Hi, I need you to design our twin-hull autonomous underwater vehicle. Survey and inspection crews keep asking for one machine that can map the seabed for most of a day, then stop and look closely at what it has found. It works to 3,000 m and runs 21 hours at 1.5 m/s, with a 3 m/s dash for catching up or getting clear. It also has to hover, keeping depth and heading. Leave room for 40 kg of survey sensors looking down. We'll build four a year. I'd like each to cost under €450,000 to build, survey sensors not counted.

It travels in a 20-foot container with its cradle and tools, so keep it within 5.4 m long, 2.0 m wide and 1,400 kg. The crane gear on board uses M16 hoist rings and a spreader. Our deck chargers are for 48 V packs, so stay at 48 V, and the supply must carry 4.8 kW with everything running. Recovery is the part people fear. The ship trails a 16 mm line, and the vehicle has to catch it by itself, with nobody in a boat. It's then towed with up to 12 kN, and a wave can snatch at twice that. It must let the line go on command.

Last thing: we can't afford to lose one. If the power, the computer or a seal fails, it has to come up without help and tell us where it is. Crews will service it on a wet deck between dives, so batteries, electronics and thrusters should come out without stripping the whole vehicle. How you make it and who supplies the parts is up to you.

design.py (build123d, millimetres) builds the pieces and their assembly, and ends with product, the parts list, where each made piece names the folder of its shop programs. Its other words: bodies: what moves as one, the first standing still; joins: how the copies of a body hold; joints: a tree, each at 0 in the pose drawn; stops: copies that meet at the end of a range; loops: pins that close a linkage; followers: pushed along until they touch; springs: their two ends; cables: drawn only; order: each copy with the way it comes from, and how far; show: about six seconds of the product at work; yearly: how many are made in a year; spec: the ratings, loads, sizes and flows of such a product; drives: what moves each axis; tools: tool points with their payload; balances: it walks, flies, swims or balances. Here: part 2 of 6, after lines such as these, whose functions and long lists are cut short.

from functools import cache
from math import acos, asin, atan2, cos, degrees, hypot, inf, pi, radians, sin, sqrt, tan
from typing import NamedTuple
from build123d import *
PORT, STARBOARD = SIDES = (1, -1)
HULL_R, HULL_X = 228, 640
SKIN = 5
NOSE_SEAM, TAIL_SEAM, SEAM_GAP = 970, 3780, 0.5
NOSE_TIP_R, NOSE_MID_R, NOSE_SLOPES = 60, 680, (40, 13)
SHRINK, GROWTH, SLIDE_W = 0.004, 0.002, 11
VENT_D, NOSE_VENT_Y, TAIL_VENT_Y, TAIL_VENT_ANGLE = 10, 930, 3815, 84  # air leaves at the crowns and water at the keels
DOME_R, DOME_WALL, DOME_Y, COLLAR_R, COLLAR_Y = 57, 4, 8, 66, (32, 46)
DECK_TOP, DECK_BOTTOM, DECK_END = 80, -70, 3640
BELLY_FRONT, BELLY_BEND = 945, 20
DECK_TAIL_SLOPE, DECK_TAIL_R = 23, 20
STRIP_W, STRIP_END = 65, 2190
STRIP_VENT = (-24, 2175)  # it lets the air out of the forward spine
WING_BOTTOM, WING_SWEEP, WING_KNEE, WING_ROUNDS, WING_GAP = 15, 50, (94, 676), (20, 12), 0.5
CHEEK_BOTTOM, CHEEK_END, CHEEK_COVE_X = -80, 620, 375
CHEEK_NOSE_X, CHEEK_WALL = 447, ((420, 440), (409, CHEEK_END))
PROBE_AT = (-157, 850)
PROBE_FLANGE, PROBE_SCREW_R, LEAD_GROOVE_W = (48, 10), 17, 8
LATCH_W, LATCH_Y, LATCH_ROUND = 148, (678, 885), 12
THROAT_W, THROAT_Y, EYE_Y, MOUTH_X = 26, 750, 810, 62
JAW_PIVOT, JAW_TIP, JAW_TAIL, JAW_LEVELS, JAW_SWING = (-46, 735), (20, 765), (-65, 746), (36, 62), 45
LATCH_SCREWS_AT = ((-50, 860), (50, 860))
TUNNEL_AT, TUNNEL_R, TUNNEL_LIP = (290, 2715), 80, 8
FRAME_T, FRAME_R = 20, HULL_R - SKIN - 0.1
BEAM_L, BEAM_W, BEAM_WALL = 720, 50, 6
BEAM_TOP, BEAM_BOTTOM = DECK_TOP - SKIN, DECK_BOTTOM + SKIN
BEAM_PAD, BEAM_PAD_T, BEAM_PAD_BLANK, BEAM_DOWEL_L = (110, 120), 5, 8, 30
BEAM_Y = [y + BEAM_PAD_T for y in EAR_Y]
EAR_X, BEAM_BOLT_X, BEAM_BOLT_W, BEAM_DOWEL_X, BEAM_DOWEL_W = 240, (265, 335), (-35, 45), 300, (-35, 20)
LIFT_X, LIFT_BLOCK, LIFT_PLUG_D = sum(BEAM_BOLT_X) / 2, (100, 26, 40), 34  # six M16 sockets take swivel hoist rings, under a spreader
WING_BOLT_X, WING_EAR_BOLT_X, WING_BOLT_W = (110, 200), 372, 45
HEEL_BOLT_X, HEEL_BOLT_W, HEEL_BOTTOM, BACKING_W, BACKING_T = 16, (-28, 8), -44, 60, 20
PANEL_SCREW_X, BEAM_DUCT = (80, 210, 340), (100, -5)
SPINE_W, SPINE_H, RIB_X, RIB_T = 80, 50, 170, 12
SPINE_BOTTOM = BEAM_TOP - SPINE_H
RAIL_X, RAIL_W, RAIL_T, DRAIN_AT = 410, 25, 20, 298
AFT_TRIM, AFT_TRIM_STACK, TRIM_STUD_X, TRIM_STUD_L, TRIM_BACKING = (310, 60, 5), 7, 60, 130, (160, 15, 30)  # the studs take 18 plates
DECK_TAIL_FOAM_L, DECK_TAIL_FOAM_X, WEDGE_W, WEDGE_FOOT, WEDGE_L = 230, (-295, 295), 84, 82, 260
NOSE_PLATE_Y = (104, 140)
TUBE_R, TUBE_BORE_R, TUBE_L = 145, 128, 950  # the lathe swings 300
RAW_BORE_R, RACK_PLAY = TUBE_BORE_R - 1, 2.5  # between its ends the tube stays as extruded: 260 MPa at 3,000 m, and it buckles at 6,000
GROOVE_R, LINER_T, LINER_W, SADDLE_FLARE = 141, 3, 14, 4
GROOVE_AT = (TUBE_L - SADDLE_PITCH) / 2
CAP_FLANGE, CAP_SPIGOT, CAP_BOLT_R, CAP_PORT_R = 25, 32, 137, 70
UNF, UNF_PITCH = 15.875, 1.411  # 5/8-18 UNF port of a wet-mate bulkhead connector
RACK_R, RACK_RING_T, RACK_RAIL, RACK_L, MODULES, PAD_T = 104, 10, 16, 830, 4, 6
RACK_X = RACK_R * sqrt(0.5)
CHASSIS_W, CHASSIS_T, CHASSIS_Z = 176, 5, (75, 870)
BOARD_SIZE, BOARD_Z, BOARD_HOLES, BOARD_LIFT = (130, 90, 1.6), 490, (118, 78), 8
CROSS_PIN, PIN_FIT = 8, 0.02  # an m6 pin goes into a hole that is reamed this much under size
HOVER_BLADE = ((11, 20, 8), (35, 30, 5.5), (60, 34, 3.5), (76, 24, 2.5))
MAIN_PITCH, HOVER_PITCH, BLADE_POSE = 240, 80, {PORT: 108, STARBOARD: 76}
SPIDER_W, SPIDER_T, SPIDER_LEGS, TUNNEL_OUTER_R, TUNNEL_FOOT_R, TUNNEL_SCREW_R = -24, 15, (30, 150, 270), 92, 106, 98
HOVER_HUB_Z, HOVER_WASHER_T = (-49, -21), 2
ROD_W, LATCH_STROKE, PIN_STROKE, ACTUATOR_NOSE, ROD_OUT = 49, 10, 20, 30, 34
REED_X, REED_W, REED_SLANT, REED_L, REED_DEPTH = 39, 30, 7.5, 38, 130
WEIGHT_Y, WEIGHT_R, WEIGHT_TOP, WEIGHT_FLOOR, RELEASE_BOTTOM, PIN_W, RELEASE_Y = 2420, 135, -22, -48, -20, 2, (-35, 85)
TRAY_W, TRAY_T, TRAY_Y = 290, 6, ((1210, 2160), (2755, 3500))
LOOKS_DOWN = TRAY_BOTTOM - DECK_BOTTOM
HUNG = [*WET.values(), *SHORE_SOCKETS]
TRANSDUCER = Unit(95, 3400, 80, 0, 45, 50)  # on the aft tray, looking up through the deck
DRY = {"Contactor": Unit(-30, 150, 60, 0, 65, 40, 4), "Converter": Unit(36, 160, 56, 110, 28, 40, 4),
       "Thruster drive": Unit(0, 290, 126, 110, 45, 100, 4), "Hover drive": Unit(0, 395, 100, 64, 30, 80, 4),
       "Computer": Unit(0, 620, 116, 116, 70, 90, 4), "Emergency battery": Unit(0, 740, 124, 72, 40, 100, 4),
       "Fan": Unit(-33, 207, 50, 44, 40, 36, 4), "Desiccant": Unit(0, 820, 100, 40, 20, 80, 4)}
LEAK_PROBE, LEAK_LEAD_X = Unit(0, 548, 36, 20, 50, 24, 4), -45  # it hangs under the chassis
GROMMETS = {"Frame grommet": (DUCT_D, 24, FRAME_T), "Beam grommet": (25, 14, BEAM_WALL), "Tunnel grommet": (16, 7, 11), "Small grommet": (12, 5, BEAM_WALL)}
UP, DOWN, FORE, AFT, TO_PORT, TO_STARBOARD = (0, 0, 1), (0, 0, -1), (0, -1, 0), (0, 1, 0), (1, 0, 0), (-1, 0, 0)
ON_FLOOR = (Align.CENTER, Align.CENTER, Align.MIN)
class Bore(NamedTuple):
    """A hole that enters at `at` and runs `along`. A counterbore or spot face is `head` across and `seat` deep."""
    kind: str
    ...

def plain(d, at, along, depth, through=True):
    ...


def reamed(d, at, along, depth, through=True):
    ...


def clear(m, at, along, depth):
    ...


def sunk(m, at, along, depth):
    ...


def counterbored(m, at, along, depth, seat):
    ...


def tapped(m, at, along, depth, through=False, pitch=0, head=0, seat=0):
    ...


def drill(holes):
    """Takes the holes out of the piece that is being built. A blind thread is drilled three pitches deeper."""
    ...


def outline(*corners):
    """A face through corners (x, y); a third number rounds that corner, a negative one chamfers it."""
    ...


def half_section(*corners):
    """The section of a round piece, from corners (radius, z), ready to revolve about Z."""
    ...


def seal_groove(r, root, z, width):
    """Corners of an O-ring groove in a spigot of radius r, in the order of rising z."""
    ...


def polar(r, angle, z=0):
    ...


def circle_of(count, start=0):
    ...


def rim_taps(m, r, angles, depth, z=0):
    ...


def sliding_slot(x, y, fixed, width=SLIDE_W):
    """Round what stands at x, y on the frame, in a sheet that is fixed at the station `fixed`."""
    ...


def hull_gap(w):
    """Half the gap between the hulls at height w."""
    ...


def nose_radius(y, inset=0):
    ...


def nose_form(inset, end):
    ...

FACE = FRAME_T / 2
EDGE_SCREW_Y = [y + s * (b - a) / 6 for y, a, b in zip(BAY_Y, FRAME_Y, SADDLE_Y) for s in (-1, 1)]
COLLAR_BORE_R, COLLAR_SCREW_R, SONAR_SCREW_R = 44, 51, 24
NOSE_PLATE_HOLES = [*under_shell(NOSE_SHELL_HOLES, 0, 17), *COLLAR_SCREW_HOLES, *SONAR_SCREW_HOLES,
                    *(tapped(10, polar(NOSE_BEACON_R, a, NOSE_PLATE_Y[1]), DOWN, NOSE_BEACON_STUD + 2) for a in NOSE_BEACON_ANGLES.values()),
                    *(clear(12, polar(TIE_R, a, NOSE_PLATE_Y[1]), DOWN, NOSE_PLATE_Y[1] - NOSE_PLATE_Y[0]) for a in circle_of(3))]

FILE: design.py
COLLAR_HOLES = [*(tapped(5, polar(COLLAR_SCREW_R, a, NOSE_PLATE_Y[0]), DOWN, 16) for a in circle_of(3, 60)),
                *(plain(8, polar(DOME_R + 1, a, 75), polar(-1, a), 15) for a in (0, 180))]  # the plain ones vent and flood the dome
SONAR_HOLES = [tapped(5, polar(SONAR_SCREW_R, a, NOSE_PLATE_Y[0]), DOWN, 16) for a in (90, 270)]


def make_nose_bulkhead():
    front, back = NOSE_PLATE_Y
    with BuildPart() as plate:
        with BuildSketch(Plane.XZ):
            with BuildLine():
                rim = RadiusArc(*((nose_radius(y, SKIN + 0.1), y) for y in NOSE_PLATE_Y), SKIN - NOSE_MID_R)
                Polyline(rim @ 1, (12.5, back), (12.5, front), rim @ 0)
            make_face()
        revolve(axis=Axis.Z)
        drill(NOSE_PLATE_HOLES)
    return plate.part


def make_dome_collar():
    (front, back), spigot = COLLAR_Y, DOME_R - DOME_WALL - 0.15
    with BuildPart() as collar:
        revolve(half_section((COLLAR_BORE_R, front - 14), (spigot, front - 14, -1), (spigot, front), (COLLAR_R, front, 5), (COLLAR_R, back),
                             (DOME_R + 1, back), (DOME_R + 1, NOSE_PLATE_Y[0]), (COLLAR_BORE_R, NOSE_PLATE_Y[0])), Axis.Z)
        drill(COLLAR_HOLES)
    return collar.part


def make_dome():
    with BuildPart() as dome:
        for r, mode in ((DOME_R, Mode.ADD), (DOME_R - DOME_WALL, Mode.SUBTRACT)):
            with BuildSketch(Plane.XZ):
                with BuildLine():
                    arc = CenterArc((0, DOME_Y), r, -90, 90)
                    Polyline(arc @ 1, (r, COLLAR_Y[0]), (0, COLLAR_Y[0]), arc @ 0)
                make_face()
            revolve(axis=Axis.Z, mode=mode)
    return dome.part


def make_forward_sonar():
    base = NOSE_PLATE_Y[0]
    with BuildPart() as sonar:
        revolve(half_section((0, -30), (36, -30, 25), (36, base), (9, base), (9, base + 30), (0, base + 30)), Axis.Z)
        drill(SONAR_HOLES)
    return sonar.part


# ---------------------------------------------------------------- deck frame: x, y and w as in the product
BEAM_H = BEAM_TOP - BEAM_BOTTOM
WING_AFT = BEAM_Y[0]


def beam_wall(make, size, x, w, **more):
    """A hole in a beam's front wall, which lies at y = 0."""
    return make(size, (x, 0, w), AFT, BEAM_WALL, **more)


def beam_back(make, size, x, w, **more):
    return make(size, (x, BEAM_W, w), FORE, BEAM_WALL, **more)


BEAM_BOLTS = [(s * x, w) for s in SIDES for x in BEAM_BOLT_X for w in BEAM_BOLT_W]
BEAM_DOWELS = [(s * BEAM_DOWEL_X, w) for s in SIDES for w in BEAM_DOWEL_W]
WING_BOLTS = [(s * x, WING_BOLT_W) for s in SIDES for x in WING_BOLT_X]
HEEL_BOLTS = [(s * HEEL_BOLT_X, w) for s in SIDES for w in HEEL_BOLT_W]
LIFT_Y, BEAM_CEILING, BACKING_H = BEAM_WALL + LIFT_BLOCK[1] / 2, BEAM_TOP - BEAM_WALL, BEAM_H - 2 * BEAM_WALL - 1
BACKING_SCREW_HOLES = [beam_wall(sunk, 6, 0, WING_BOLT_W)]


def beam_holes(bolts):
    return [*(beam_wall(clear, 12, *at) for at in bolts), *(beam_back(plain, 22, *at) for at in bolts),
            *(beam_wall(reamed, 10.05, *at) for at in BEAM_DOWELS), *(plain(17.5, (s * LIFT_X, LIFT_Y, BEAM_TOP), DOWN, BEAM_WALL) for s in SIDES),
            *(wall(plain, 25, s * BEAM_DUCT[0], BEAM_DUCT[1]) for s in SIDES for wall in (beam_wall, beam_back)),
            *(tapped(6, (s * x, BEAM_W / 2, w), way, BEAM_WALL, True) for s in SIDES for x in PANEL_SCREW_X for w, way in ((BEAM_TOP, DOWN), (BEAM_BOTTOM, UP)))]


TRIM_STUDS = [(s * TRIM_STUD_X, (BEAM_TOP + BEAM_BOTTOM) / 2) for s in SIDES]
BEAM_HOLES = [*beam_holes(BEAM_BOLTS), *(beam_back(clear, 12, *at) for at in TRIM_STUDS)]
FRONT_BEAM_HOLES = [*beam_holes(BEAM_BOLTS + WING_BOLTS + HEEL_BOLTS), beam_back(tapped, 20, JAW_TAIL[0], ROD_W, through=True, pitch=1.5),
                    beam_wall(plain, 12, JAW_TAIL[0], ROD_W), *BACKING_SCREW_HOLES]


def cross_beam(holes):
    with BuildPart() as beam:
        with BuildSketch(Plane.YZ):
            with Locations((BEAM_W / 2, (BEAM_TOP + BEAM_BOTTOM) / 2)):
                Rectangle(BEAM_W, BEAM_H)
                Rectangle(BEAM_W - 2 * BEAM_WALL, BEAM_H - 2 * BEAM_WALL, mode=Mode.SUBTRACT)
        extrude(amount=BEAM_L / 2, both=True)
        drill(holes)
    return beam.part


def make_front_beam():
    return cross_beam(FRONT_BEAM_HOLES)


def make_cross_beam():
    return cross_beam(BEAM_HOLES)


BEAM_PAD_HOLES = [*(clear(12, (x - BEAM_DOWEL_X, w, BEAM_PAD_T), DOWN, BEAM_PAD_T) for x in BEAM_BOLT_X for w in BEAM_BOLT_W),
                  *(reamed(10.05, (0, w, BEAM_PAD_T), DOWN, BEAM_PAD_T) for w in BEAM_DOWEL_W)]


def beam_pad_plan():
    with BuildSketch() as plan:
        with Locations((0, (BEAM_TOP + BEAM_BOTTOM) / 2)):
            RectangleRounded(*BEAM_PAD, 10)
    return plan.sketch


def make_beam_pad():
    """y is up, and z points forward from the beam's face."""
    with BuildPart() as pad:
        extrude(beam_pad_plan(), amount=BEAM_PAD_T)
        drill(BEAM_PAD_HOLES)
    return pad.part


BACKING_HOLES = [*(clear(12, (x, BEAM_WALL, w), AFT, BACKING_T) for x, w in HEEL_BOLTS), tapped(6, (0, BEAM_WALL, WING_BOLT_W), AFT, BACKING_T, True)]
LIFT_BLOCK_HOLES = [tapped(16, (0, LIFT_Y, BEAM_CEILING), DOWN, LIFT_BLOCK[2], True, pitch=2), *(clear(12, (x - LIFT_X, BEAM_WALL, BEAM_BOLT_W[1]), AFT, LIFT_BLOCK[1]) for x in BEAM_BOLT_X),
                    *(plain(8, (s * (PANEL_SCREW_X[-1] - LIFT_X), BEAM_W / 2, BEAM_CEILING), DOWN, 4, False) for s in SIDES)]  # the last clear a panel screw's tip


def make_latch_backing():
    """It stands in the front beam, and leads the latch's pull into the beam's top and bottom."""
    with BuildPart() as block:
        with Locations((0, BEAM_WALL, (BEAM_TOP + BEAM_BOTTOM) / 2)):
            Box(BACKING_W, BACKING_T, BACKING_H, align=(Align.CENTER, Align.MIN, Align.CENTER))
        drill(BACKING_HOLES)
    return block.part


TRIM_BACKING_HOLES = [tapped(12, (x, 0, 0), FORE, TRIM_BACKING[1], True) for x, _ in TRIM_STUDS]
AFT_TRIM_HOLES = [clear(12, (x, 0, AFT_TRIM[2]), DOWN, AFT_TRIM[2]) for x, _ in TRIM_STUDS]


def make_trim_backing():
    """It lies in the aft beam, against its back wall, and holds the trim studs."""
    with BuildPart() as bar:
        Box(*TRIM_BACKING, align=(Align.CENTER, Align.MAX, Align.CENTER))
        drill(TRIM_BACKING_HOLES)
    return bar.part


def make_aft_trim_weight():
    with BuildPart() as weight:
        with BuildSketch():
            RectangleRounded(*AFT_TRIM[:2], 5)
        extrude(amount=AFT_TRIM[2])
        drill(AFT_TRIM_HOLES)
    return weight.part


def make_lifting_block():
    """It lies in a beam's end, on the two upper bolts of the hull frame's ear."""
    with BuildPart() as block:
        with Locations((0, BEAM_WALL, BEAM_CEILING)):
            Box(*LIFT_BLOCK, align=(Align.CENTER, Align.MIN, Align.MAX))
        drill(LIFT_BLOCK_HOLES)
    return block.part


SPINE_Y = [(a + BEAM_W, b) for a, b in zip(BEAM_Y, BEAM_Y[1:])]
STRIP_SCREW_Y = range(1080, STRIP_END, 270)
PANEL_SPINE_SCREWS = [(20, y) for y in (2590, 2930, 3270)]
TRAY_BOLTS = [[(s * 22, y) for y in ys for s in SIDES] for ys in ((1430, 1960), (3040, 3340))]
RELEASE_BOLTS = [(x, y) for x in (-22, 22) for y in (-26, 26)]


def flood_holes(ends):
    """At each end of a spine, water goes in below and the air leaves high in the side."""
    return [hole for s, y in zip(SIDES, ends) for hole in (plain(16, (0, y + s * 60, SPINE_BOTTOM), UP, BEAM_WALL),
                                                          plain(10, (SPINE_W / 2, y + s * 60, BEAM_TOP - BEAM_WALL - 5.5), TO_STARBOARD, BEAM_WALL))]


FORWARD_SPINE_HOLES = [*(tapped(6, (0, y, BEAM_TOP), DOWN, BEAM_WALL, True) for y in STRIP_SCREW_Y), plain(VENT_D, (*STRIP_VENT, BEAM_TOP), DOWN, BEAM_WALL),
                       *(tapped(6, (x, y, SPINE_BOTTOM), UP, BEAM_WALL, True) for x, y in TRAY_BOLTS[0]), *flood_holes(SPINE_Y[0])]
AFT_SPINE_HOLES = [*(tapped(6, (s * x, y, BEAM_TOP), DOWN, BEAM_WALL, True) for x, y in PANEL_SPINE_SCREWS for s in SIDES),
                   *(tapped(6, (x, y, SPINE_BOTTOM), UP, BEAM_WALL, True) for x, y in TRAY_BOLTS[1]),
                   *(tapped(6, (x, WEIGHT_Y + y, SPINE_BOTTOM), UP, BEAM_WALL, True) for x, y in RELEASE_BOLTS), *flood_holes(SPINE_Y[1])]


def spine(ends, holes):
    with BuildPart() as box:
        with BuildSketch(Plane.XZ.offset(-ends[0])):
            with Locations((0, BEAM_TOP - SPINE_H / 2)):
                Rectangle(SPINE_W, SPINE_H)
                Rectangle(SPINE_W - 2 * BEAM_WALL, SPINE_H - 2 * BEAM_WALL, mode=Mode.SUBTRACT)
        extrude(amount=ends[0] - ends[1])
        drill(holes)
    return box.part


def make_forward_spine():
    return spine(SPINE_Y[0], FORWARD_SPINE_HOLES)


def make_aft_spine():
    return spine(SPINE_Y[1], AFT_SPINE_HOLES)


# The deck's tail is a V with a round edge. Its x runs aft from the aft beam, y up from the deck's middle, z across.
DECK_MIDDLE = (DECK_TOP + DECK_BOTTOM) / 2
V_SLOPE, V_START = radians(DECK_TAIL_SLOPE), 2.5
V_FLANK = (DECK_TOP - DECK_MIDDLE - DECK_TAIL_R * cos(V_SLOPE)) / sin(V_SLOPE)
V_CENTRE = V_START + V_FLANK * cos(V_SLOPE) - DECK_TAIL_R * sin(V_SLOPE)
V_BEND_HALF = hull_gap(0) - 0.5


def v_flank(up, inset=0):
    """The plane of the upper (1) or lower (-1) flank: x runs forward from the bend, z points out."""
    out = Vector(sin(V_SLOPE), up * cos(V_SLOPE), 0)
    return Plane(Vector(V_CENTRE, 0, 0) + out * (DECK_TAIL_R - inset), x_dir=(-cos(V_SLOPE), up * sin(V_SLOPE), 0), z_dir=out)


def v_outline(up):
    """A flank in its own plane; its ends follow the hulls."""
    edge = [(s, hull_gap(DECK_MIDDLE + v_flank(up, SKIN).from_local_coords((s, 0)).Y) - 0.7) for s in (0, V_FLANK / 2, V_FLANK)]
    with BuildSketch() as flank:
        with BuildLine():
            left, right = (ThreePointArc(*((s, way * x) for s, x in edge)) for way in SIDES)
            Line(left @ 0, right @ 0)
            Line(left @ 1, right @ 1)
        make_face()
    return flank.sketch


DECK_TAIL_HOLES = [sunk(6, v_flank(up).from_local_coords((s, x)), -v_flank(up).z_dir, SKIN) for up in SIDES for s in (40, V_FLANK - 30) for x in (-RIB_X, RIB_X)]
RIB_HOLES = [tapped(6, v_flank(up, SKIN).from_local_coords((s, 0)), -v_flank(up).z_dir, 13) for up in SIDES for s in (40, V_FLANK - 30)]


def make_deck_tail():
    with BuildPart() as tail:
        with BuildSketch():
            with Locations((V_CENTRE, 0)):
                Circle(DECK_TAIL_R)
                Circle(DECK_TAIL_R - SKIN, mode=Mode.SUBTRACT)
            add(outline((V_CENTRE, 0), *((p.X, p.Y) for p in (v_flank(-1, -DECK_TAIL_R * 4).origin, v_flank(1, -DECK_TAIL_R * 4).origin))), mode=Mode.INTERSECT)
        extrude(amount=V_BEND_HALF, both=True)
        for up in SIDES:
            extrude(v_flank(up) * v_outline(up), amount=SKIN, dir=-v_flank(up).z_dir)
        drill(DECK_TAIL_HOLES)
    return tail.part


V_TIPS = [v_flank(up, SKIN).origin for up in SIDES]
V_ROOT = V_TIPS[0].Y + V_TIPS[0].X * tan(V_SLOPE)
DECK_TAIL_FOAM = [(x, up * round(V_ROOT - 2 - x * tan(V_SLOPE))) for x, up in ((0, -1), (round(V_TIPS[0].X), -1), (round(V_TIPS[0].X), 1), (0, 1))]


def make_deck_rib():
    (upper, lower), root = V_TIPS, V_ROOT
    with BuildPart() as rib:
        extrude(outline((0, -root + 1), (2, -root + 2 * tan(V_SLOPE)), (lower.X, lower.Y), (upper.X, upper.Y), (2, root - 2 * tan(V_SLOPE)), (0, root - 1)),
                amount=RIB_T / 2, both=True)
        drill(RIB_HOLES)
    return rib.part


def make_deck_tail_foam():
    with BuildPart() as block:
        extrude(outline(*DECK_TAIL_FOAM), amount=DECK_TAIL_FOAM_L / 2, both=True)
    return block.part


# ---------------------------------------------------------------- deck skins: sheets with their underside at z = 0
EDGE_SCREWS = [*((x, y + BEAM_W / 2) for y in BEAM_Y for x in PANEL_SCREW_X), *((RAIL_X, y) for y in EDGE_SCREW_Y)]  # into beams and rails


DECK_FIXED_Y, DECK_SHEET_END = BEAM_Y[1] + BEAM_W / 2, DECK_END - 3
PANEL_FIXED, BELLY_FIXED = ([(x, DECK_FIXED_Y) for x in PANEL_SCREW_X[:count]] for count in (2, 1))
PANEL_SLIDERS = [at for at in EDGE_SCREWS + PANEL_SPINE_SCREWS if at not in PANEL_FIXED]
BELLY_SLIDERS = [at for at in EDGE_SCREWS if at not in BELLY_FIXED]


def panel_holes(side):
    return [sunk(6, (side * x, y, SKIN), DOWN, SKIN) for x, y in PANEL_FIXED]


def deck_panel(side):
    edge, strip, front = hull_gap(DECK_TOP) - 0.8, STRIP_W / 2 + 0.8, NOSE_SEAM + 2
    corners = ((strip, front), (edge, front), (edge, DECK_SHEET_END), (SEAM_GAP, DECK_SHEET_END), (SEAM_GAP, STRIP_END + 0.5), (strip, STRIP_END + 0.5))
    with BuildPart() as panel:
        with BuildSketch():
            add(outline(*((side * x, y) for x, y in corners)))
            with Locations((side * TUNNEL_AT[0], TUNNEL_AT[1])):
                Circle(TUNNEL_R + TUNNEL_LIP + 1, mode=Mode.SUBTRACT)
            add([sliding_slot(side * x, y, DECK_FIXED_Y) for x, y in PANEL_SLIDERS], mode=Mode.SUBTRACT)
            add([sliding_slot(side * LIFT_X, y + LIFT_Y, DECK_FIXED_Y, LIFT_PLUG_D + 2) for y in BEAM_Y], mode=Mode.SUBTRACT)
        extrude(amount=SKIN)
        drill(panel_holes(side))
    return panel.part


def make_port_deck_panel():
    return deck_panel(PORT)


def make_starboard_deck_panel():
    return deck_panel(STARBOARD)


STRIP_SCREW_HOLES = [sunk(6, (0, y, SKIN), DOWN, SKIN) for y in STRIP_SCREW_Y]
STRIP_HOLES = [*STRIP_SCREW_HOLES, plain(VENT_D, (*STRIP_VENT, SKIN), DOWN, SKIN)]


def make_centre_strip():
    with BuildPart() as strip:
        with Locations((0, WING_AFT + 0.3)):
            Box(STRIP_W, STRIP_END - WING_AFT - 0.3, SKIN, align=(Align.CENTER, Align.MIN, Align.MIN))
        drill(STRIP_HOLES)
    return strip.part


TUNNEL_SCREW_ANGLES = circle_of(3, 90)
BELLY_BEAM_HOLES = [sunk(6, (s * x, y, 0), UP, SKIN) for s in SIDES for x, y in BELLY_FIXED]
BELLY_TUNNEL_HOLES = [sunk(6, Vector(s * TUNNEL_AT[0], TUNNEL_AT[1]) + Vector(polar(TUNNEL_SCREW_R, a)), UP, SKIN) for s in SIDES for a in TUNNEL_SCREW_ANGLES]
BELLY_FLAT_Y = BELLY_FRONT + SKIN + BELLY_BEND
LIP_HALF, LIP_TOP = hull_gap(0) - 1, WING_BOTTOM - DECK_BOTTOM - 0.5
LIP_NOTCH = (STRIP_W / 2 + 1, HEEL_BOTTOM - DECK_BOTTOM - 1)


def belly_floor():
    with BuildSketch() as floor:
        with Locations((0, BELLY_FLAT_Y + 1)):
            Rectangle(2 * hull_gap(DECK_BOTTOM) - 2, DECK_SHEET_END - BELLY_FLAT_Y - 1, align=(Align.CENTER, Align.MIN))
        with Locations(*((s * TUNNEL_AT[0], TUNNEL_AT[1]) for s in SIDES)):
            Circle(TUNNEL_R + TUNNEL_LIP + 0.3, mode=Mode.SUBTRACT)
        with Locations((0, WEIGHT_Y)):
            Circle(WEIGHT_R + 2, mode=Mode.SUBTRACT)
        add([sliding_slot(s * x, y, DECK_FIXED_Y) for s in SIDES for x, y in BELLY_SLIDERS], mode=Mode.SUBTRACT)
        for unit in (u for u in HUNG if u.height == LOOKS_DOWN):
            if unit.length:
                with Locations((unit.x, unit.y)):
                    RectangleRounded(unit.width + 4, unit.length + 4 + 2 * SHRINK * abs(unit.y - DECK_FIXED_Y), 10, mode=Mode.SUBTRACT)
            else:
                add(sliding_slot(unit.x, unit.y, DECK_FIXED_Y, unit.width + 4), mode=Mode.SUBTRACT)
    return floor.sketch


def make_belly_cover():
    with BuildPart() as belly:
        extrude(belly_floor(), amount=SKIN)
        extrude(Plane.YZ * outline((BELLY_FLAT_Y + 2, 0), (BELLY_FLAT_Y + 2, SKIN), (BELLY_FRONT + SKIN, SKIN, BELLY_BEND), (BELLY_FRONT + SKIN, LIP_TOP),
                                   (BELLY_FRONT, LIP_TOP), (BELLY_FRONT, 0, BELLY_BEND + SKIN)), amount=LIP_HALF, both=True)
        with Locations((0, BELLY_FRONT, LIP_NOTCH[1])):
            Box(2 * LIP_NOTCH[0], 4 * SKIN, LIP_TOP, align=ON_FLOOR, mode=Mode.SUBTRACT)
        drill(BELLY_BEAM_HOLES + BELLY_TUNNEL_HOLES)
    return belly.part


def tray_units(which):
    return [u for u in HUNG if TRAY_Y[which][0] < u.y < TRAY_Y[which][1]]


def unit_screw_holes(units, z, way, depth):
    return [sunk(u.screw, (u.x + s * u.span / 2, u.y, z), way, depth) for u in units for s in SIDES]


TRAY_UNIT_HOLES = [unit_screw_holes(tray_units(0), TRAY_T, DOWN, TRAY_T), unit_screw_holes(tray_units(1), TRAY_T, DOWN, TRAY_T) + unit_screw_holes([TRANSDUCER], 0, UP, TRAY_T)]
TRAY_BOLT_HOLES = [[clear(6, (x, y, 0), UP, TRAY_T) for x, y in bolts] for bolts in TRAY_BOLTS]


def tray(which):
    front, back = TRAY_Y[which]
    with BuildPart() as plate:
        with BuildSketch():
            with Locations((0, (front + back) / 2)):
                RectangleRounded(TRAY_W, back - front, 15)
            if which:  # for the transducer's lead
                with Locations((TRANSDUCER.x + 20, TRANSDUCER.y - 130)):
                    SlotOverall(70, 24, rotation=90, mode=Mode.SUBTRACT)
        extrude(amount=TRAY_T)
        drill(TRAY_UNIT_HOLES[which] + TRAY_BOLT_HOLES[which])
    return plate.part


def make_payload_tray():
    return tray(0)


def make_aft_tray():
    return tray(1)


# ---------------------------------------------------------------- swept edges and cheeks
WING_INNER = LATCH_W / 2 + 0.3
RUNOUT_X, ROUNDOVER_PILOT = CHEEK_COVE_X - 16, 3
CHEEK_SCREWS = ((412, 335), (401, 440))
CHEEK_TURN = -32  # it lies across the printer's bed


def swept_y(x):
    return WING_KNEE[1] - (x - WING_KNEE[0]) * tan(radians(WING_SWEEP))


def wing_plan():
    """The port wing from above, before the hull is cut from it."""
    tang, tip = STRIP_W / 2 + 0.3, 530
    return outline((WING_INNER, WING_KNEE[1]), (*WING_KNEE, 30), (tip, swept_y(tip)), (tip, NOSE_SEAM), (EAR_X - 11, NOSE_SEAM, 10.5), (EAR_X - 11, WING_AFT),
                   (tang, WING_AFT), (tang, LATCH_Y[1] + 0.3, -7), (WING_INNER, LATCH_Y[1] + 0.3, 10.5))


def wing_holes(side):
    holes = [*(tapped(12, (side * x, WING_AFT, WING_BOLT_W), FORE, 42) for x in WING_BOLT_X), tapped(12, (side * WING_EAR_BOLT_X, NOSE_SEAM, WING_BOLT_W), FORE, 42),
             *(tapped(6, (side * x, y, WING_BOTTOM), UP, 20) for x, y in CHEEK_SCREWS)]
    if side == PORT:
        return holes
    return [*holes, plain(10, (JAW_TAIL[0], WING_AFT, ROD_W), FORE, WING_AFT - LATCH_Y[1]),
            *(tapped(5, (PROBE_AT[0] + s * PROBE_SCREW_R, PROBE_AT[1], WING_BOTTOM + PROBE_FLANGE[1]), UP, 18) for s in SIDES)]


# Each groove's two ends, and its depth
LEAD_GROOVES = {PORT: ((REED_X, LATCH_Y[1]), (BEAM_DUCT[0], NOSE_SEAM), REED_W - WING_BOTTOM + LEAD_GROOVE_W / 2), STARBOARD: (PROBE_AT, (-BEAM_DUCT[0], NOSE_SEAM), PROBE_FLANGE[1])}


def lead_recess(side):
    """To starboard, with the seat of the probe's flange."""
    start, end, _ = LEAD_GROOVES[side]
    with BuildSketch() as recess:
        SlotCenterPoint((Vector(start) + Vector(end)) / 2, end, LEAD_GROOVE_W)
        with Locations(start):
            Circle(PROBE_FLANGE[0] / 2 + 0.2 if side == STARBOARD else LEAD_GROOVE_W)
    return recess.sketch


def hull_beside_wing():
    return Pos(HULL_X, 0, 0) * nose_form(-WING_GAP, WING_AFT)


def swept_edge(side):
    top, low = WING_ROUNDS
    edge = Plane((RUNOUT_X, swept_y(RUNOUT_X), WING_BOTTOM), x_dir=polar(1, 90 - WING_SWEEP), z_dir=UP)
    with BuildPart() as wing:
        extrude(Pos(0, 0, WING_BOTTOM) * wing_plan(), amount=DECK_TOP - WING_BOTTOM, dir=UP)
        leading = [e for e in wing.edges() if e.center().Y <= WING_KNEE[1] + 0.01 and e.center().X < 500 and e.bounding_box().size.Z < 1]
        square = wing.part
        fillet([e for e in leading if e.center().Z < DECK_TOP - 1], low)
        with BuildPart(mode=Mode.ADD):  # the lower round runs out where the cheek begins
            add(square)
            split(bisect_by=Plane(edge.origin, z_dir=-edge.y_dir))
            cutter = half_section((0, -1), (ROUNDOVER_PILOT + low, -1), (ROUNDOVER_PILOT + low, 0), (ROUNDOVER_PILOT, 0, low), (ROUNDOVER_PILOT, low + 1), (0, low + 1))
            add(edge * Pos(-ROUNDOVER_PILOT - 0.04, 0, -0.04) * Solid.revolve(cutter.face(), 360, Axis.Z), mode=Mode.SUBTRACT)
        fillet([e for e in wing.edges() if e.center().Y <= WING_KNEE[1] + 0.01 and e.center().X < 500 and e.center().Z > DECK_TOP - 0.01], top)
        add(hull_beside_wing(), mode=Mode.SUBTRACT)
        with Locations((0, NOSE_SEAM - SEAM_GAP, BEAM_TOP)):  # rebate under the deck panel
            Box(2 * HULL_X, BEAM_W, 2 * SKIN, align=(Align.CENTER, Align.MIN, Align.MIN), mode=Mode.SUBTRACT)
        if side == STARBOARD:
            mirror(about=Plane.YZ, mode=Mode.REPLACE)
        extrude(Pos(0, 0, WING_BOTTOM) * lead_recess(side), amount=LEAD_GROOVES[side][2], dir=UP, mode=Mode.SUBTRACT)
        drill(wing_holes(side))
    return wing.part


def make_port_swept_edge():
    return swept_edge(PORT)


def make_starboard_swept_edge():
    return swept_edge(STARBOARD)


def cheek_holes(side):
    return [counterbored(6, (side * x, y, WING_BOTTOM - 30), UP, 30, 26) for x, y in CHEEK_SCREWS]


def cheek(side):
    far, start = 530, (CHEEK_NOSE_X, swept_y(CHEEK_NOSE_X))
    with BuildPart() as fairing:
        with BuildSketch(Plane.XY.offset(CHEEK_BOTTOM)) as plan:
            with BuildLine():
                wall = ThreePointArc(start, *CHEEK_WALL)
                Polyline(wall @ 1, (far, CHEEK_END), (far, swept_y(far)), start)
            make_face()
            fillet(plan.vertices().sort_by_distance(start)[0], 70)
        extrude(amount=WING_BOTTOM - CHEEK_BOTTOM)
        fillet([e for e in fairing.edges().group_by(Axis.Z)[0] if e.center().X < far - 1 and e.center().Y < CHEEK_END - 1], 8)
        with BuildPart(mode=Mode.ADD):  # cove under the wing
            with BuildSketch(Plane.XZ):
                with BuildLine():
                    cove = TangentArc((CHEEK_COVE_X, WING_BOTTOM - 2), (start[0] + 20, -35), tangent=(1, 0))
                    Polyline(cove @ 1, (start[0] + 20, WING_BOTTOM), (CHEEK_COVE_X, WING_BOTTOM), cove @ 0)
                make_face()
            extrude(amount=-CHEEK_END)
            extrude(outline((CHEEK_COVE_X, swept_y(CHEEK_COVE_X)), (far, swept_y(far)), (far, CHEEK_END), (start[0] - 30, CHEEK_END), (CHEEK_COVE_X, 440)),
                    amount=DECK_TOP, both=True, mode=Mode.INTERSECT)
        add(hull_beside_wing(), mode=Mode.SUBTRACT)
        if side == STARBOARD:
            mirror(about=Plane.YZ, mode=Mode.REPLACE)
        drill(cheek_holes(side))
    with BuildPart() as laid:
        add(fairing.part, rotation=(0, 0, -side * CHEEK_TURN))
    return laid.part


def make_port_cheek():
    return cheek(PORT)


def make_starboard_cheek():
    return cheek(STARBOARD)


# ---------------------------------------------------------------- recovery latch
JAW_LOW, JAW_HIGH = JAW_LEVELS
# A snatch of twice the 12 kN bends the pivot with 300 MPa, of the 450 that duplex steel bears, and the jaw with 180, of 240
JAW_HUB_R, JAW_TIP_R, JAW_TAIL_R, PIVOT_D, JAW_BUSH_D = 15, 10, 6, 16, 19
COIL_R, COIL_WIRE, COIL_DEPTH, TANG_ANGLES = 12.5, 2, 10, (20, 200)
PIVOT_L, HEEL_FRONT = DECK_TOP - WING_BOTTOM, BELLY_FRONT - 5
JAW_ROUND, JAW_ROUND_RUN = 10, (28, 61)  # the line turns over the jaw's back, which is rounded above and below across the throat
LATCH_DOWELS_AT, LATCH_DOWEL_L, LATCH_DOWEL_SEAT = ((-45, 835), (45, 835)), 20, 12  # they lead the pivot's load from the cap into the body
JAW_REACH, JAW_WAY = hypot(JAW_TIP[0] - JAW_PIVOT[0], JAW_TIP[1] - JAW_PIVOT[1]), degrees(atan2(JAW_TIP[1] - JAW_PIVOT[1], JAW_TIP[0] - JAW_PIVOT[0]))
JAW_LEAN = degrees(acos((JAW_HUB_R - JAW_TIP_R) / JAW_REACH))
REED_MOUTH, REED_WAY = Vector(REED_X, LATCH_Y[1], REED_W), Vector(polar(1, 270 - REED_SLANT))  # the sensor ends under the jaw's tip
REED_REAR = REED_MOUTH + REED_WAY * (REED_DEPTH - REED_L)


def latch_plan():
    half, tang, throat, (front, back) = LATCH_W / 2, STRIP_W / 2, THROAT_W / 2, LATCH_Y
    port = ((throat, THROAT_Y, 20), (MOUTH_X, front, 14), (half, front), (half, back, 11), (tang, back, 6.5), (tang, WING_AFT))
    with BuildSketch() as plan:
        add(outline((throat, EYE_Y), *port, *((-c[0], *c[1:]) for c in reversed(port)), (-throat, EYE_Y)))
        with Locations((0, EYE_Y)):
            Circle(throat, mode=Mode.SUBTRACT)
    return plan.sketch


def mouth_edges(part, z):
    """The edges at height z that the line runs along."""
    return [e for e in part.edges() if abs(e.center().Z - z) < 0.01 and abs(e.center().X) < LATCH_W / 2 - 0.01 and e.center().Y < EYE_Y + THROAT_W]


def jaw_plan():
    with BuildSketch() as plan:
        for end, r in ((JAW_TIP, JAW_TIP_R), (JAW_TAIL, JAW_TAIL_R)):
            (x, y), lean = JAW_PIVOT, degrees(acos((JAW_HUB_R - r) / hypot(end[0] - JAW_PIVOT[0], end[1] - JAW_PIVOT[1])))
            way = degrees(atan2(end[1] - y, end[0] - x))
            add(outline(*((cx + polar(size, way + s * lean)[0], cy + polar(size, way + s * lean)[1])
                          for (cx, cy), size, s in ((JAW_PIVOT, JAW_HUB_R, -1), (end, r, -1), (end, r, 1), (JAW_PIVOT, JAW_HUB_R, 1)))))
            with Locations(end):
                Circle(r)
        with Locations(JAW_PIVOT):
            Circle(JAW_HUB_R)
        fillet(plan.vertices().sort_by_distance((JAW_PIVOT[0], JAW_PIVOT[1] + JAW_HUB_R, 0))[0], 6)
    return plan.sketch


def jaw_pocket():
    """The room that the jaw swings in. Its front wall on the port side is the stop that takes the tow."""
    face = JAW_WAY - JAW_LEAN
    stop = [tuple(Vector(*JAW_PIVOT) + Vector(polar(JAW_HUB_R + 0.02, face)) + Vector(polar(run, face + 90)))[:2] for run in (30, JAW_REACH + JAW_TIP_R + 4)]
    return outline((-82, 717), (-30, 717), stop[0], (*stop[1], 5.5), (16, 796, 6), (-14, 818, 6), (-36, 818, 6), (-62, 762, 6), (-82, 762))


def jaw_back(run):
    """The place of a roundover cutter's pilot, so far along the jaw's back."""
    return Vector(*JAW_PIVOT) + Vector(polar(JAW_HUB_R + ROUNDOVER_PILOT + 0.03, JAW_WAY + JAW_LEAN)) + Vector(polar(run, JAW_WAY + JAW_LEAN - 90))


def jaw_round():
    """What that cutter takes off below z = 0."""
    (start, end), reach = map(jaw_back, JAW_ROUND_RUN), ROUNDOVER_PILOT + JAW_ROUND
    section = half_section((0, 1), (0, -JAW_ROUND - 1), (ROUNDOVER_PILOT, -JAW_ROUND - 1), (ROUNDOVER_PILOT, 0.03, JAW_ROUND), (reach + 1, 0.03), (reach + 1, 1))
    with BuildPart() as waste:
        for at in (start, end):
            revolve(Pos(at) * section, Axis(at, UP))
        extrude(Pos(start) * Rot(0, 0, JAW_WAY + JAW_LEAN + 180) * section, amount=(end - start).length, dir=end - start)
    return waste.part


def coil_tang(angle):
    return tuple(Vector(*JAW_PIVOT) + Vector(polar(COIL_R, angle)))[:2]


LATCH_BODY_HOLES = [*(tapped(10, (*at, JAW_HIGH), DOWN, 24) for at in LATCH_SCREWS_AT), tapped(6, (0, LATCH_SCREWS_AT[0][1] - 6, JAW_HIGH), DOWN, 14),
                    reamed(PIVOT_D - PIN_FIT, (*JAW_PIVOT, JAW_LOW - COIL_DEPTH), DOWN, JAW_LOW - COIL_DEPTH - WING_BOTTOM),
                    plain(2.5, (*coil_tang(TANG_ANGLES[1]), JAW_LOW - COIL_DEPTH), DOWN, 5, False)]
LATCH_END_HOLES = [*(tapped(12, (x, WING_AFT, w), FORE, 28) for x, w in HEEL_BOLTS),
                   plain(12, (JAW_TAIL[0], LATCH_Y[1], ROD_W), FORE, 60, False), plain(10, (JAW_TAIL[0], LATCH_Y[1], ROD_W), FORE, LATCH_Y[1] - 758),
                   plain(9, REED_MOUTH - REED_WAY * 7, REED_WAY, 80, False), plain(8, REED_REAR - REED_WAY * 20, REED_WAY, REED_L + 20, False)]
LATCH_CAP_HOLES = [*(counterbored(10, (*at, DECK_TOP), DOWN, DECK_TOP - JAW_HIGH, 11) for at in LATCH_SCREWS_AT),
                   counterbored(6, (0, LATCH_SCREWS_AT[0][1] - 6, DECK_TOP), DOWN, DECK_TOP - JAW_HIGH, 7), reamed(PIVOT_D + 0.03, (*JAW_PIVOT, DECK_TOP), DOWN, DECK_TOP - JAW_HIGH)]
BODY_DOWEL_HOLES = [reamed(10 - PIN_FIT, (*at, JAW_HIGH), DOWN, LATCH_DOWEL_SEAT, False) for at in LATCH_DOWELS_AT]
CAP_DOWEL_HOLES = [reamed(10.03, (*at, JAW_HIGH), UP, LATCH_DOWEL_L - LATCH_DOWEL_SEAT + 3, False) for at in LATCH_DOWELS_AT]
JAW_Z = (JAW_LOW + 0.1, JAW_HIGH - 0.4)
JAW_HOLES = [reamed(JAW_BUSH_D, (*JAW_PIVOT, JAW_Z[0]), UP, JAW_Z[1] - JAW_Z[0]), plain(2.5, (*coil_tang(TANG_ANGLES[0]), JAW_Z[0]), UP, 7, False),
             counterbored(3, (*JAW_TIP, JAW_Z[0]), UP, 6, 3.2)._replace(head=6.1, through=False)]


def make_latch_body():
    with BuildPart() as body:
        extrude(Pos(0, 0, WING_BOTTOM) * latch_plan(), amount=JAW_HIGH - WING_BOTTOM, dir=UP)
        fillet(mouth_edges(body.part, WING_BOTTOM), LATCH_ROUND)
        with Locations((0, WING_AFT, HEEL_BOTTOM)):  # heel that bolts to the front beam
            Box(STRIP_W, WING_AFT - HEEL_FRONT, WING_BOTTOM - HEEL_BOTTOM, align=(Align.CENTER, Align.MAX, Align.MIN))
        extrude(Pos(0, 0, JAW_LOW) * jaw_pocket(), amount=DECK_TOP, dir=UP, mode=Mode.SUBTRACT)
        with Locations((*JAW_PIVOT, JAW_LOW)):  # room for the spring's coil
            Hole(COIL_R + 2, COIL_DEPTH)
        drill(LATCH_BODY_HOLES + LATCH_END_HOLES + BODY_DOWEL_HOLES)
    return body.part


def make_latch_cap():
    with BuildPart() as cap:
        extrude(Pos(0, 0, JAW_HIGH) * latch_plan(), amount=DECK_TOP - JAW_HIGH, dir=UP)
        fillet(mouth_edges(cap.part, DECK_TOP), LATCH_ROUND)
        drill(LATCH_CAP_HOLES + CAP_DOWEL_HOLES)
    return cap.part

def make_jaw():
    with BuildPart() as jaw:
        extrude(Pos(0, 0, JAW_Z[0]) * jaw_plan(), amount=JAW_Z[1] - JAW_Z[0], dir=UP)
        above = Pos(0, 0, JAW_Z[1]) * jaw_round()
        add([above, above.mirror(Plane.XY.offset(sum(JAW_Z) / 2))], mode=Mode.SUBTRACT)
        drill(JAW_HOLES)
    return jaw.part


BUSH_FIT = 0.09  # an acetal bush is this much larger than its seat, and its bore closes by as much


def sleeve(bore, outside, length, lead=0.5):
    with BuildPart() as bush:
        revolve(half_section((bore / 2, 0), (outside / 2, 0, -lead), (outside / 2, length), (bore / 2, length, -0.3)), Axis.Z)
    return bush.part


def make_jaw_bush():
    return sleeve(PIVOT_D + BUSH_FIT + 0.1, JAW_BUSH_D + BUSH_FIT, 25)


def make_jaw_spring():
    """A torsion spring with axial tangs."""
    with BuildPart() as spring:
        revolve(half_section((COIL_R - COIL_WIRE / 2, 0), (COIL_R + COIL_WIRE / 2, 0), (COIL_R + COIL_WIRE / 2, COIL_DEPTH - 1), (COIL_R - COIL_WIRE / 2, COIL_DEPTH - 1)), Axis.Z)
        for angle, z in zip(TANG_ANGLES, (COIL_DEPTH - 2, -4)):
            with Locations(polar(COIL_R, angle, z)):
                Cylinder(COIL_WIRE / 2 - 0.02, 8 if z > 0 else 5, align=ON_FLOOR)
    return spring.part


def release_rod(d, length):
    """A rod that screws onto an actuator's stud, at z = 0."""
    with BuildPart() as rod:
        revolve(half_section((0, 0), (d / 2, 0), (d / 2, length, -0.8), (0, length)), Axis.Z)
        drill(ROD_HOLES)
    return rod.part


ROD_HOLES = [tapped(5, (0, 0, 0), UP, 10)]
LATCH_ACTUATOR_Y = BEAM_Y[0] + BEAM_W


def make_push_rod():
    return release_rod(8, LATCH_ACTUATOR_Y - ROD_OUT - JAW_TAIL[1] - JAW_TAIL_R)


# ---------------------------------------------------------------- drop weight: x and y from its axis
STEM_R, RELEASE_W = 7, 65
LIMITER_D, LIMITER_HEAD, LIMITER_HEAD_T, LIMITER_SEAT = 9, 13, 2, 14  # steel sleeves take the screws' preload off the acetal
RELEASE_BOLT_HOLES = [Bore("counterbored", LIMITER_D, (x, y, RELEASE_BOTTOM), UP, SPINE_BOTTOM - RELEASE_BOTTOM, head=LIMITER_HEAD + 1, seat=LIMITER_SEAT) for x, y in RELEASE_BOLTS]
RELEASE_TOP_HOLES = [*RELEASE_BOLT_HOLES, plain(2 * STEM_R + 0.3, (0, 0, RELEASE_BOTTOM), UP, SPINE_BOTTOM - RELEASE_BOTTOM)]
RELEASE_END_HOLES = [tapped(20, (0, RELEASE_Y[1], PIN_W), FORE, ACTUATOR_NOSE + 2, pitch=1.5), plain(11, (0, RELEASE_Y[1], PIN_W), FORE, ROD_OUT + PIN_STROKE + 3, False),
                     plain(8.2, (0, RELEASE_Y[0], PIN_W), AFT, 66)]
# The weight hangs on a magnesium nut, which is renewed from below before each dive. If all power fails, it corrodes on the bolt and the weight falls
WEIGHT_BORE, NUT_RECESS = 12.5, (30, 12)
PIN_D, EYE_D = 7.9, 9
STEM_HOLES = [plain(EYE_D, (0, STEM_R, PIN_W - (EYE_D - PIN_D) / 2 + 0.02), FORE, 2 * STEM_R)]
WEIGHT_SPRING = dict(wire=2.5, outer=36, active_coils=3.5, free_length=44, fitted_length=RELEASE_BOTTOM - WEIGHT_FLOOR)
CANISTER = (2 * WEIGHT_R + 20, 8, WEIGHT_TOP - BEAM_BOTTOM - 3)  # outside, wall, height


def make_release_pin():
    return release_rod(PIN_D, RELEASE_Y[1] - ROD_OUT - PIN_STROKE + STEM_R + 4)


def make_release_block():
    """Of acetal, so that the bronze pin can't corrode fast in it."""
    with BuildPart() as block:
        with BuildSketch(Plane.XY.offset(RELEASE_BOTTOM)):
            with Locations((0, sum(RELEASE_Y) / 2)):
                Rectangle(RELEASE_W, RELEASE_Y[1] - RELEASE_Y[0])
        extrude(amount=SPINE_BOTTOM - RELEASE_BOTTOM)
        drill(RELEASE_TOP_HOLES + RELEASE_END_HOLES)
    return block.part


def make_drop_weight():
    recess, seat = NUT_RECESS[0] / 2, DECK_BOTTOM + NUT_RECESS[1]
    with BuildPart() as weight:
        revolve(half_section((WEIGHT_BORE / 2, seat), (recess, seat), (recess, DECK_BOTTOM), (WEIGHT_R, DECK_BOTTOM, -2), (WEIGHT_R, WEIGHT_TOP, -3), (22, WEIGHT_TOP, -1),
                             (22, WEIGHT_FLOOR), (WEIGHT_BORE / 2, WEIGHT_FLOOR)), Axis.Z)
    return weight.part


STEM_THREAD, STEM_TOP = (DECK_BOTTOM, WEIGHT_FLOOR - 4), SPINE_BOTTOM - 0.5  # pushed up against the spine, its eye is in line with the pin


def make_release_bolt():
    with BuildPart() as bolt:
        revolve(half_section((0, STEM_THREAD[0]), (6, STEM_THREAD[0], -1.2), (6, STEM_THREAD[1]), (4.7, STEM_THREAD[1]), (4.7, WEIGHT_FLOOR), (STEM_R, WEIGHT_FLOOR),
                             (STEM_R, STEM_TOP, -2), (0, STEM_TOP)), Axis.Z)
        drill(STEM_HOLES)
    return bolt.part


def plain_tube(outside, wall, length):
    with BuildPart() as tube:
        with BuildSketch():
            Circle(outside / 2)
            Circle(outside / 2 - wall, mode=Mode.SUBTRACT)
        extrude(amount=length)
    return tube.part


def make_canister():
    return plain_tube(*CANISTER)


def make_weight_spring():
    return plain_tube(WEIGHT_SPRING["outer"], WEIGHT_SPRING["wire"], WEIGHT_SPRING["fitted_length"])


# ---------------------------------------------------------------- hover thrusters: x and y from the tunnel's axis
HOVER_BASE, HOVER_SCREW_R, HOVER_LEAD_W = SPIDER_W + SPIDER_T, 26, 4
SPIDER_SCREW_HOLES = [sunk(6, polar(TUNNEL_OUTER_R, a, SPIDER_W + SPIDER_T / 2), polar(-1, a), TUNNEL_OUTER_R - TUNNEL_R) for a in SPIDER_LEGS]
TUNNEL_HOLES = [*SPIDER_SCREW_HOLES, *(tapped(6, polar(TUNNEL_SCREW_R, a, BEAM_BOTTOM), UP, 17) for a in TUNNEL_SCREW_ANGLES),
                plain(GROMMETS["Tunnel grommet"][0], polar(TUNNEL_OUTER_R, SPIDER_LEGS[2], HOVER_LEAD_W), polar(-1, SPIDER_LEGS[2]), TUNNEL_OUTER_R - TUNNEL_R)]
HOVER_SCREW_HOLES = [sunk(4, polar(HOVER_SCREW_R, a, SPIDER_W), UP, SPIDER_T) for a in circle_of(3, 90)]
SPIDER_HOLES = [*HOVER_SCREW_HOLES, *rim_taps(6, TUNNEL_R - 0.2, SPIDER_LEGS, 15, SPIDER_W + SPIDER_T / 2)]
HOVER_MOTOR_HOLES = [tapped(4, polar(HOVER_SCREW_R, a), UP, 12) for a in circle_of(3, 90)]
HOVER_SHAFT_HOLES = [tapped(5, (0, 0, HOVER_HUB_Z[0]), UP, 14)]


def make_tunnel():
    rim = TUNNEL_R + TUNNEL_LIP
    with BuildPart() as tunnel:
        revolve(half_section((TUNNEL_R, DECK_BOTTOM, TUNNEL_LIP - 0.5), (rim, DECK_BOTTOM), (rim, BEAM_BOTTOM), (TUNNEL_FOOT_R, BEAM_BOTTOM, -0.5),
                             (TUNNEL_FOOT_R, BEAM_BOTTOM + 26), (TUNNEL_OUTER_R, BEAM_BOTTOM + 26, 2), (TUNNEL_OUTER_R, BEAM_TOP, -0.5), (rim, BEAM_TOP), (rim, DECK_TOP), (TUNNEL_R, DECK_TOP, TUNNEL_LIP - 0.5)), Axis.Z)
        drill(TUNNEL_HOLES)
    return tunnel.part


def make_motor_collar():
    with BuildPart() as spider:
        with BuildSketch(Plane.XY.offset(SPIDER_W)) as plan:
            Circle(35)
            with PolarLocations(0, 3, SPIDER_LEGS[0]):
                Rectangle(TUNNEL_R + 5, 14, align=(Align.MIN, Align.CENTER))
            fillet([v for v in plan.vertices() if abs(hypot(v.X, v.Y) - 35) < 0.01 and v.Y != 0], 8)
            Circle(TUNNEL_R - 0.2, mode=Mode.INTERSECT)
            Circle(11.2, mode=Mode.SUBTRACT)
        extrude(amount=SPIDER_T)
        drill(SPIDER_HOLES)
    return spider.part


def make_hover_motor():
    with BuildPart() as motor:
        revolve(half_section((8.05, -4), (11, -4), (11, 0), (35, 0), (35, 65, 14), (0, 65), (0, 20), (8.05, 20)), Axis.Z)
        with Locations(Plane((0, -30, HOVER_LEAD_W - HOVER_BASE), z_dir=FORE)):
            Cylinder(7, 20, align=ON_FLOOR)  # plug, which passes the hole in the tunnel's wall
        drill(HOVER_MOTOR_HOLES)
    return motor.part


def make_hover_motor_shaft():
    end, shoulder = HOVER_HUB_Z
    with BuildPart() as shaft:
        revolve(half_section((0, end), (6, end, -0.5), (6, shoulder), (8, shoulder), (8, 19.9), (0, 19.9)), Axis.Z)
        with Locations((4, 0, end)):  # flat
            Box(4, 12, shoulder - end, align=(Align.MIN, Align.CENTER, Align.MIN), mode=Mode.SUBTRACT)
        drill(HOVER_SHAFT_HOLES)
    return shaft.part


def blades(rows, pitch, count, z):
    """Blades of one pitch, lofted through elliptic sections."""
    with BuildPart() as blade:
        for r, chord, thickness in rows:
            with BuildSketch(Plane.YZ.offset(r)):
                with Locations((0, z)):
                    Ellipse(chord / 2, thickness / 2, rotation=degrees(atan2(pitch, 2 * pi * r)))
        loft()
    return [Rot(0, 0, a) * blade.part for a in circle_of(count)]


def make_hover_propeller():
    low, high = HOVER_HUB_Z
    with BuildPart() as propeller:
        revolve(half_section((0, low), (15, low, 4), (15, high, 2), (0, high)), Axis.Z)
        add(blades(HOVER_BLADE, HOVER_PITCH, 4, (low + high) / 2))
        with BuildSketch(Plane.XY.offset(low)):  # bore with a flat
            Circle(6.15)
            split(bisect_by=Plane.YZ.offset(4.15), keep=Keep.BOTTOM)
        extrude(amount=high - low, mode=Mode.SUBTRACT)
    return propeller.part


# ---------------------------------------------------------------- pressure housings: z along the tube from its ported end
CAP_SEAL_Z, CAP_SEAL_W, CAP_SEAL_ROOT = (6, 19), 6.3, TUBE_BORE_R - 4.2  # groove for a 5.3 O-ring
CAP_BOLT_HOLES = [clear(8, polar(CAP_BOLT_R, a, -CAP_FLANGE), UP, CAP_FLANGE) for a in circle_of(6)]
TUBE_HOLES = [tapped(8, polar(CAP_BOLT_R, a, z), way, 18) for z, way in ((0, UP), (TUBE_L, DOWN)) for a in circle_of(6)]
VACUUM_PORT, POWER_PORT, BATTERY_VACUUM_PORT, CHARGE_PORT, RELIEF_PORT = 90, 270, 0, 90, 90


def port_holes(angles):
    ports = [polar(CAP_PORT_R, a, -CAP_FLANGE) for a in angles]
    return [*(tapped(UNF, at, UP, 22, pitch=UNF_PITCH) for at in ports), *(plain(12, at, UP, CAP_FLANGE + CAP_SPIGOT) for at in ports)]


def ported_cap_holes(angles):
    return [*CAP_BOLT_HOLES, *(tapped(6, polar(RACK_R, a, CAP_SPIGOT), DOWN, 13) for a in circle_of(4)), *port_holes(angles)]


ELECTRONICS_CAP_HOLES = ported_cap_holes(circle_of(8))
BATTERY_CAP_HOLES = ported_cap_holes((BATTERY_VACUUM_PORT, CHARGE_PORT, POWER_PORT))
BLANK_CAP_HOLES = [*CAP_BOLT_HOLES, *port_holes([RELIEF_PORT]), tapped(8, (0, 0, -CAP_FLANGE), UP, 13)]


def make_pressure_tube():
    grooves = [c for z in (GROOVE_AT, TUBE_L - GROOVE_AT) for c in seal_groove(TUBE_R, GROOVE_R, z - FACE - 0.5, FRAME_T + 1)]
    with BuildPart() as tube:  # the ends are bored H8 for the caps, with a lead-in for the O-rings
        revolve(half_section((TUBE_BORE_R + 1.2, 0), (TUBE_R, 0, -1), *grooves, (TUBE_R, TUBE_L, -1), (TUBE_BORE_R + 1.2, TUBE_L), (TUBE_BORE_R, TUBE_L - 4),
                             (TUBE_BORE_R, TUBE_L - CAP_SPIGOT - 2), (RAW_BORE_R, TUBE_L - CAP_SPIGOT - 5), (RAW_BORE_R, CAP_SPIGOT + 5),
                             (TUBE_BORE_R, CAP_SPIGOT + 2), (TUBE_BORE_R, 4)), Axis.Z)
        drill(TUBE_HOLES)
    return tube.part


def housing_cap(holes):
    spigot = TUBE_BORE_R - 0.04
    with BuildPart() as cap:
        revolve(half_section((0, -CAP_FLANGE), (TUBE_R, -CAP_FLANGE, -1), (TUBE_R, 0, -0.5), (spigot, 0),
                             *(c for z in CAP_SEAL_Z for c in seal_groove(spigot, CAP_SEAL_ROOT, z, CAP_SEAL_W)), (spigot, CAP_SPIGOT, -1.5), (0, CAP_SPIGOT)), Axis.Z)
        drill(holes)
    return cap.part


def make_electronics_cap():
    return housing_cap(ELECTRONICS_CAP_HOLES)


def make_battery_cap():
    return housing_cap(BATTERY_CAP_HOLES)


def make_blank_cap():
    return housing_cap(BLANK_CAP_HOLES)


LINER = (2 * (GROOVE_R + LINER_T), LINER_T, LINER_W)


def make_saddle_liner():
    """Stuck down in the middle of its groove."""
    return plain_tube(*LINER)


RACK_START = CAP_SPIGOT + RACK_RING_T
RACK_RAILS = [(x * RACK_X, y * RACK_X) for y in (-1, 1) for x in (-1, 1)]
RACK_RAIL_SCREW_HOLES = [sunk(6, (x, y, 0), UP, RACK_RING_T) for x, y in RACK_RAILS]
RACK_CAP_SCREW_HOLES = [sunk(6, polar(RACK_R, a, RACK_RING_T), DOWN, RACK_RING_T) for a in circle_of(4)]
CHASSIS_SCREW_Z = (90, 840)
BATTERY_RAIL_HOLES = [tapped(6, (0, 0, 0), UP, 18), tapped(6, (0, 0, RACK_L), DOWN, 18)]
RACK_RAIL_HOLES = [*BATTERY_RAIL_HOLES, *(tapped(5, (0, RACK_RAIL / 2, z - RACK_START), FORE, RACK_RAIL, True) for z in CHASSIS_SCREW_Z)]
BOARD_POINTS = [(x * BOARD_HOLES[0] / 2, y * BOARD_HOLES[1] / 2) for x in SIDES for y in SIDES]
BOARD_PLUGS = [(x, y) for y in (-36, 36) for x in (-39, -13, 13, 39)]
BOARD_PEGS = [(BOARD_PLUGS[1][0] + s * 6.17, BOARD_PLUGS[1][1] - 3.175) for s in SIDES]  # of the supply's header, a Molex Mega-Fit 76829-0002
CHASSIS_SCREW_HOLES = [sunk(5, (s * RACK_X, z, CHASSIS_T), DOWN, CHASSIS_T) for z in CHASSIS_SCREW_Z for s in SIDES]
CHASSIS_UNIT_HOLES = unit_screw_holes(DRY.values(), 0, UP, CHASSIS_T) + unit_screw_holes([LEAK_PROBE], CHASSIS_T, DOWN, CHASSIS_T)
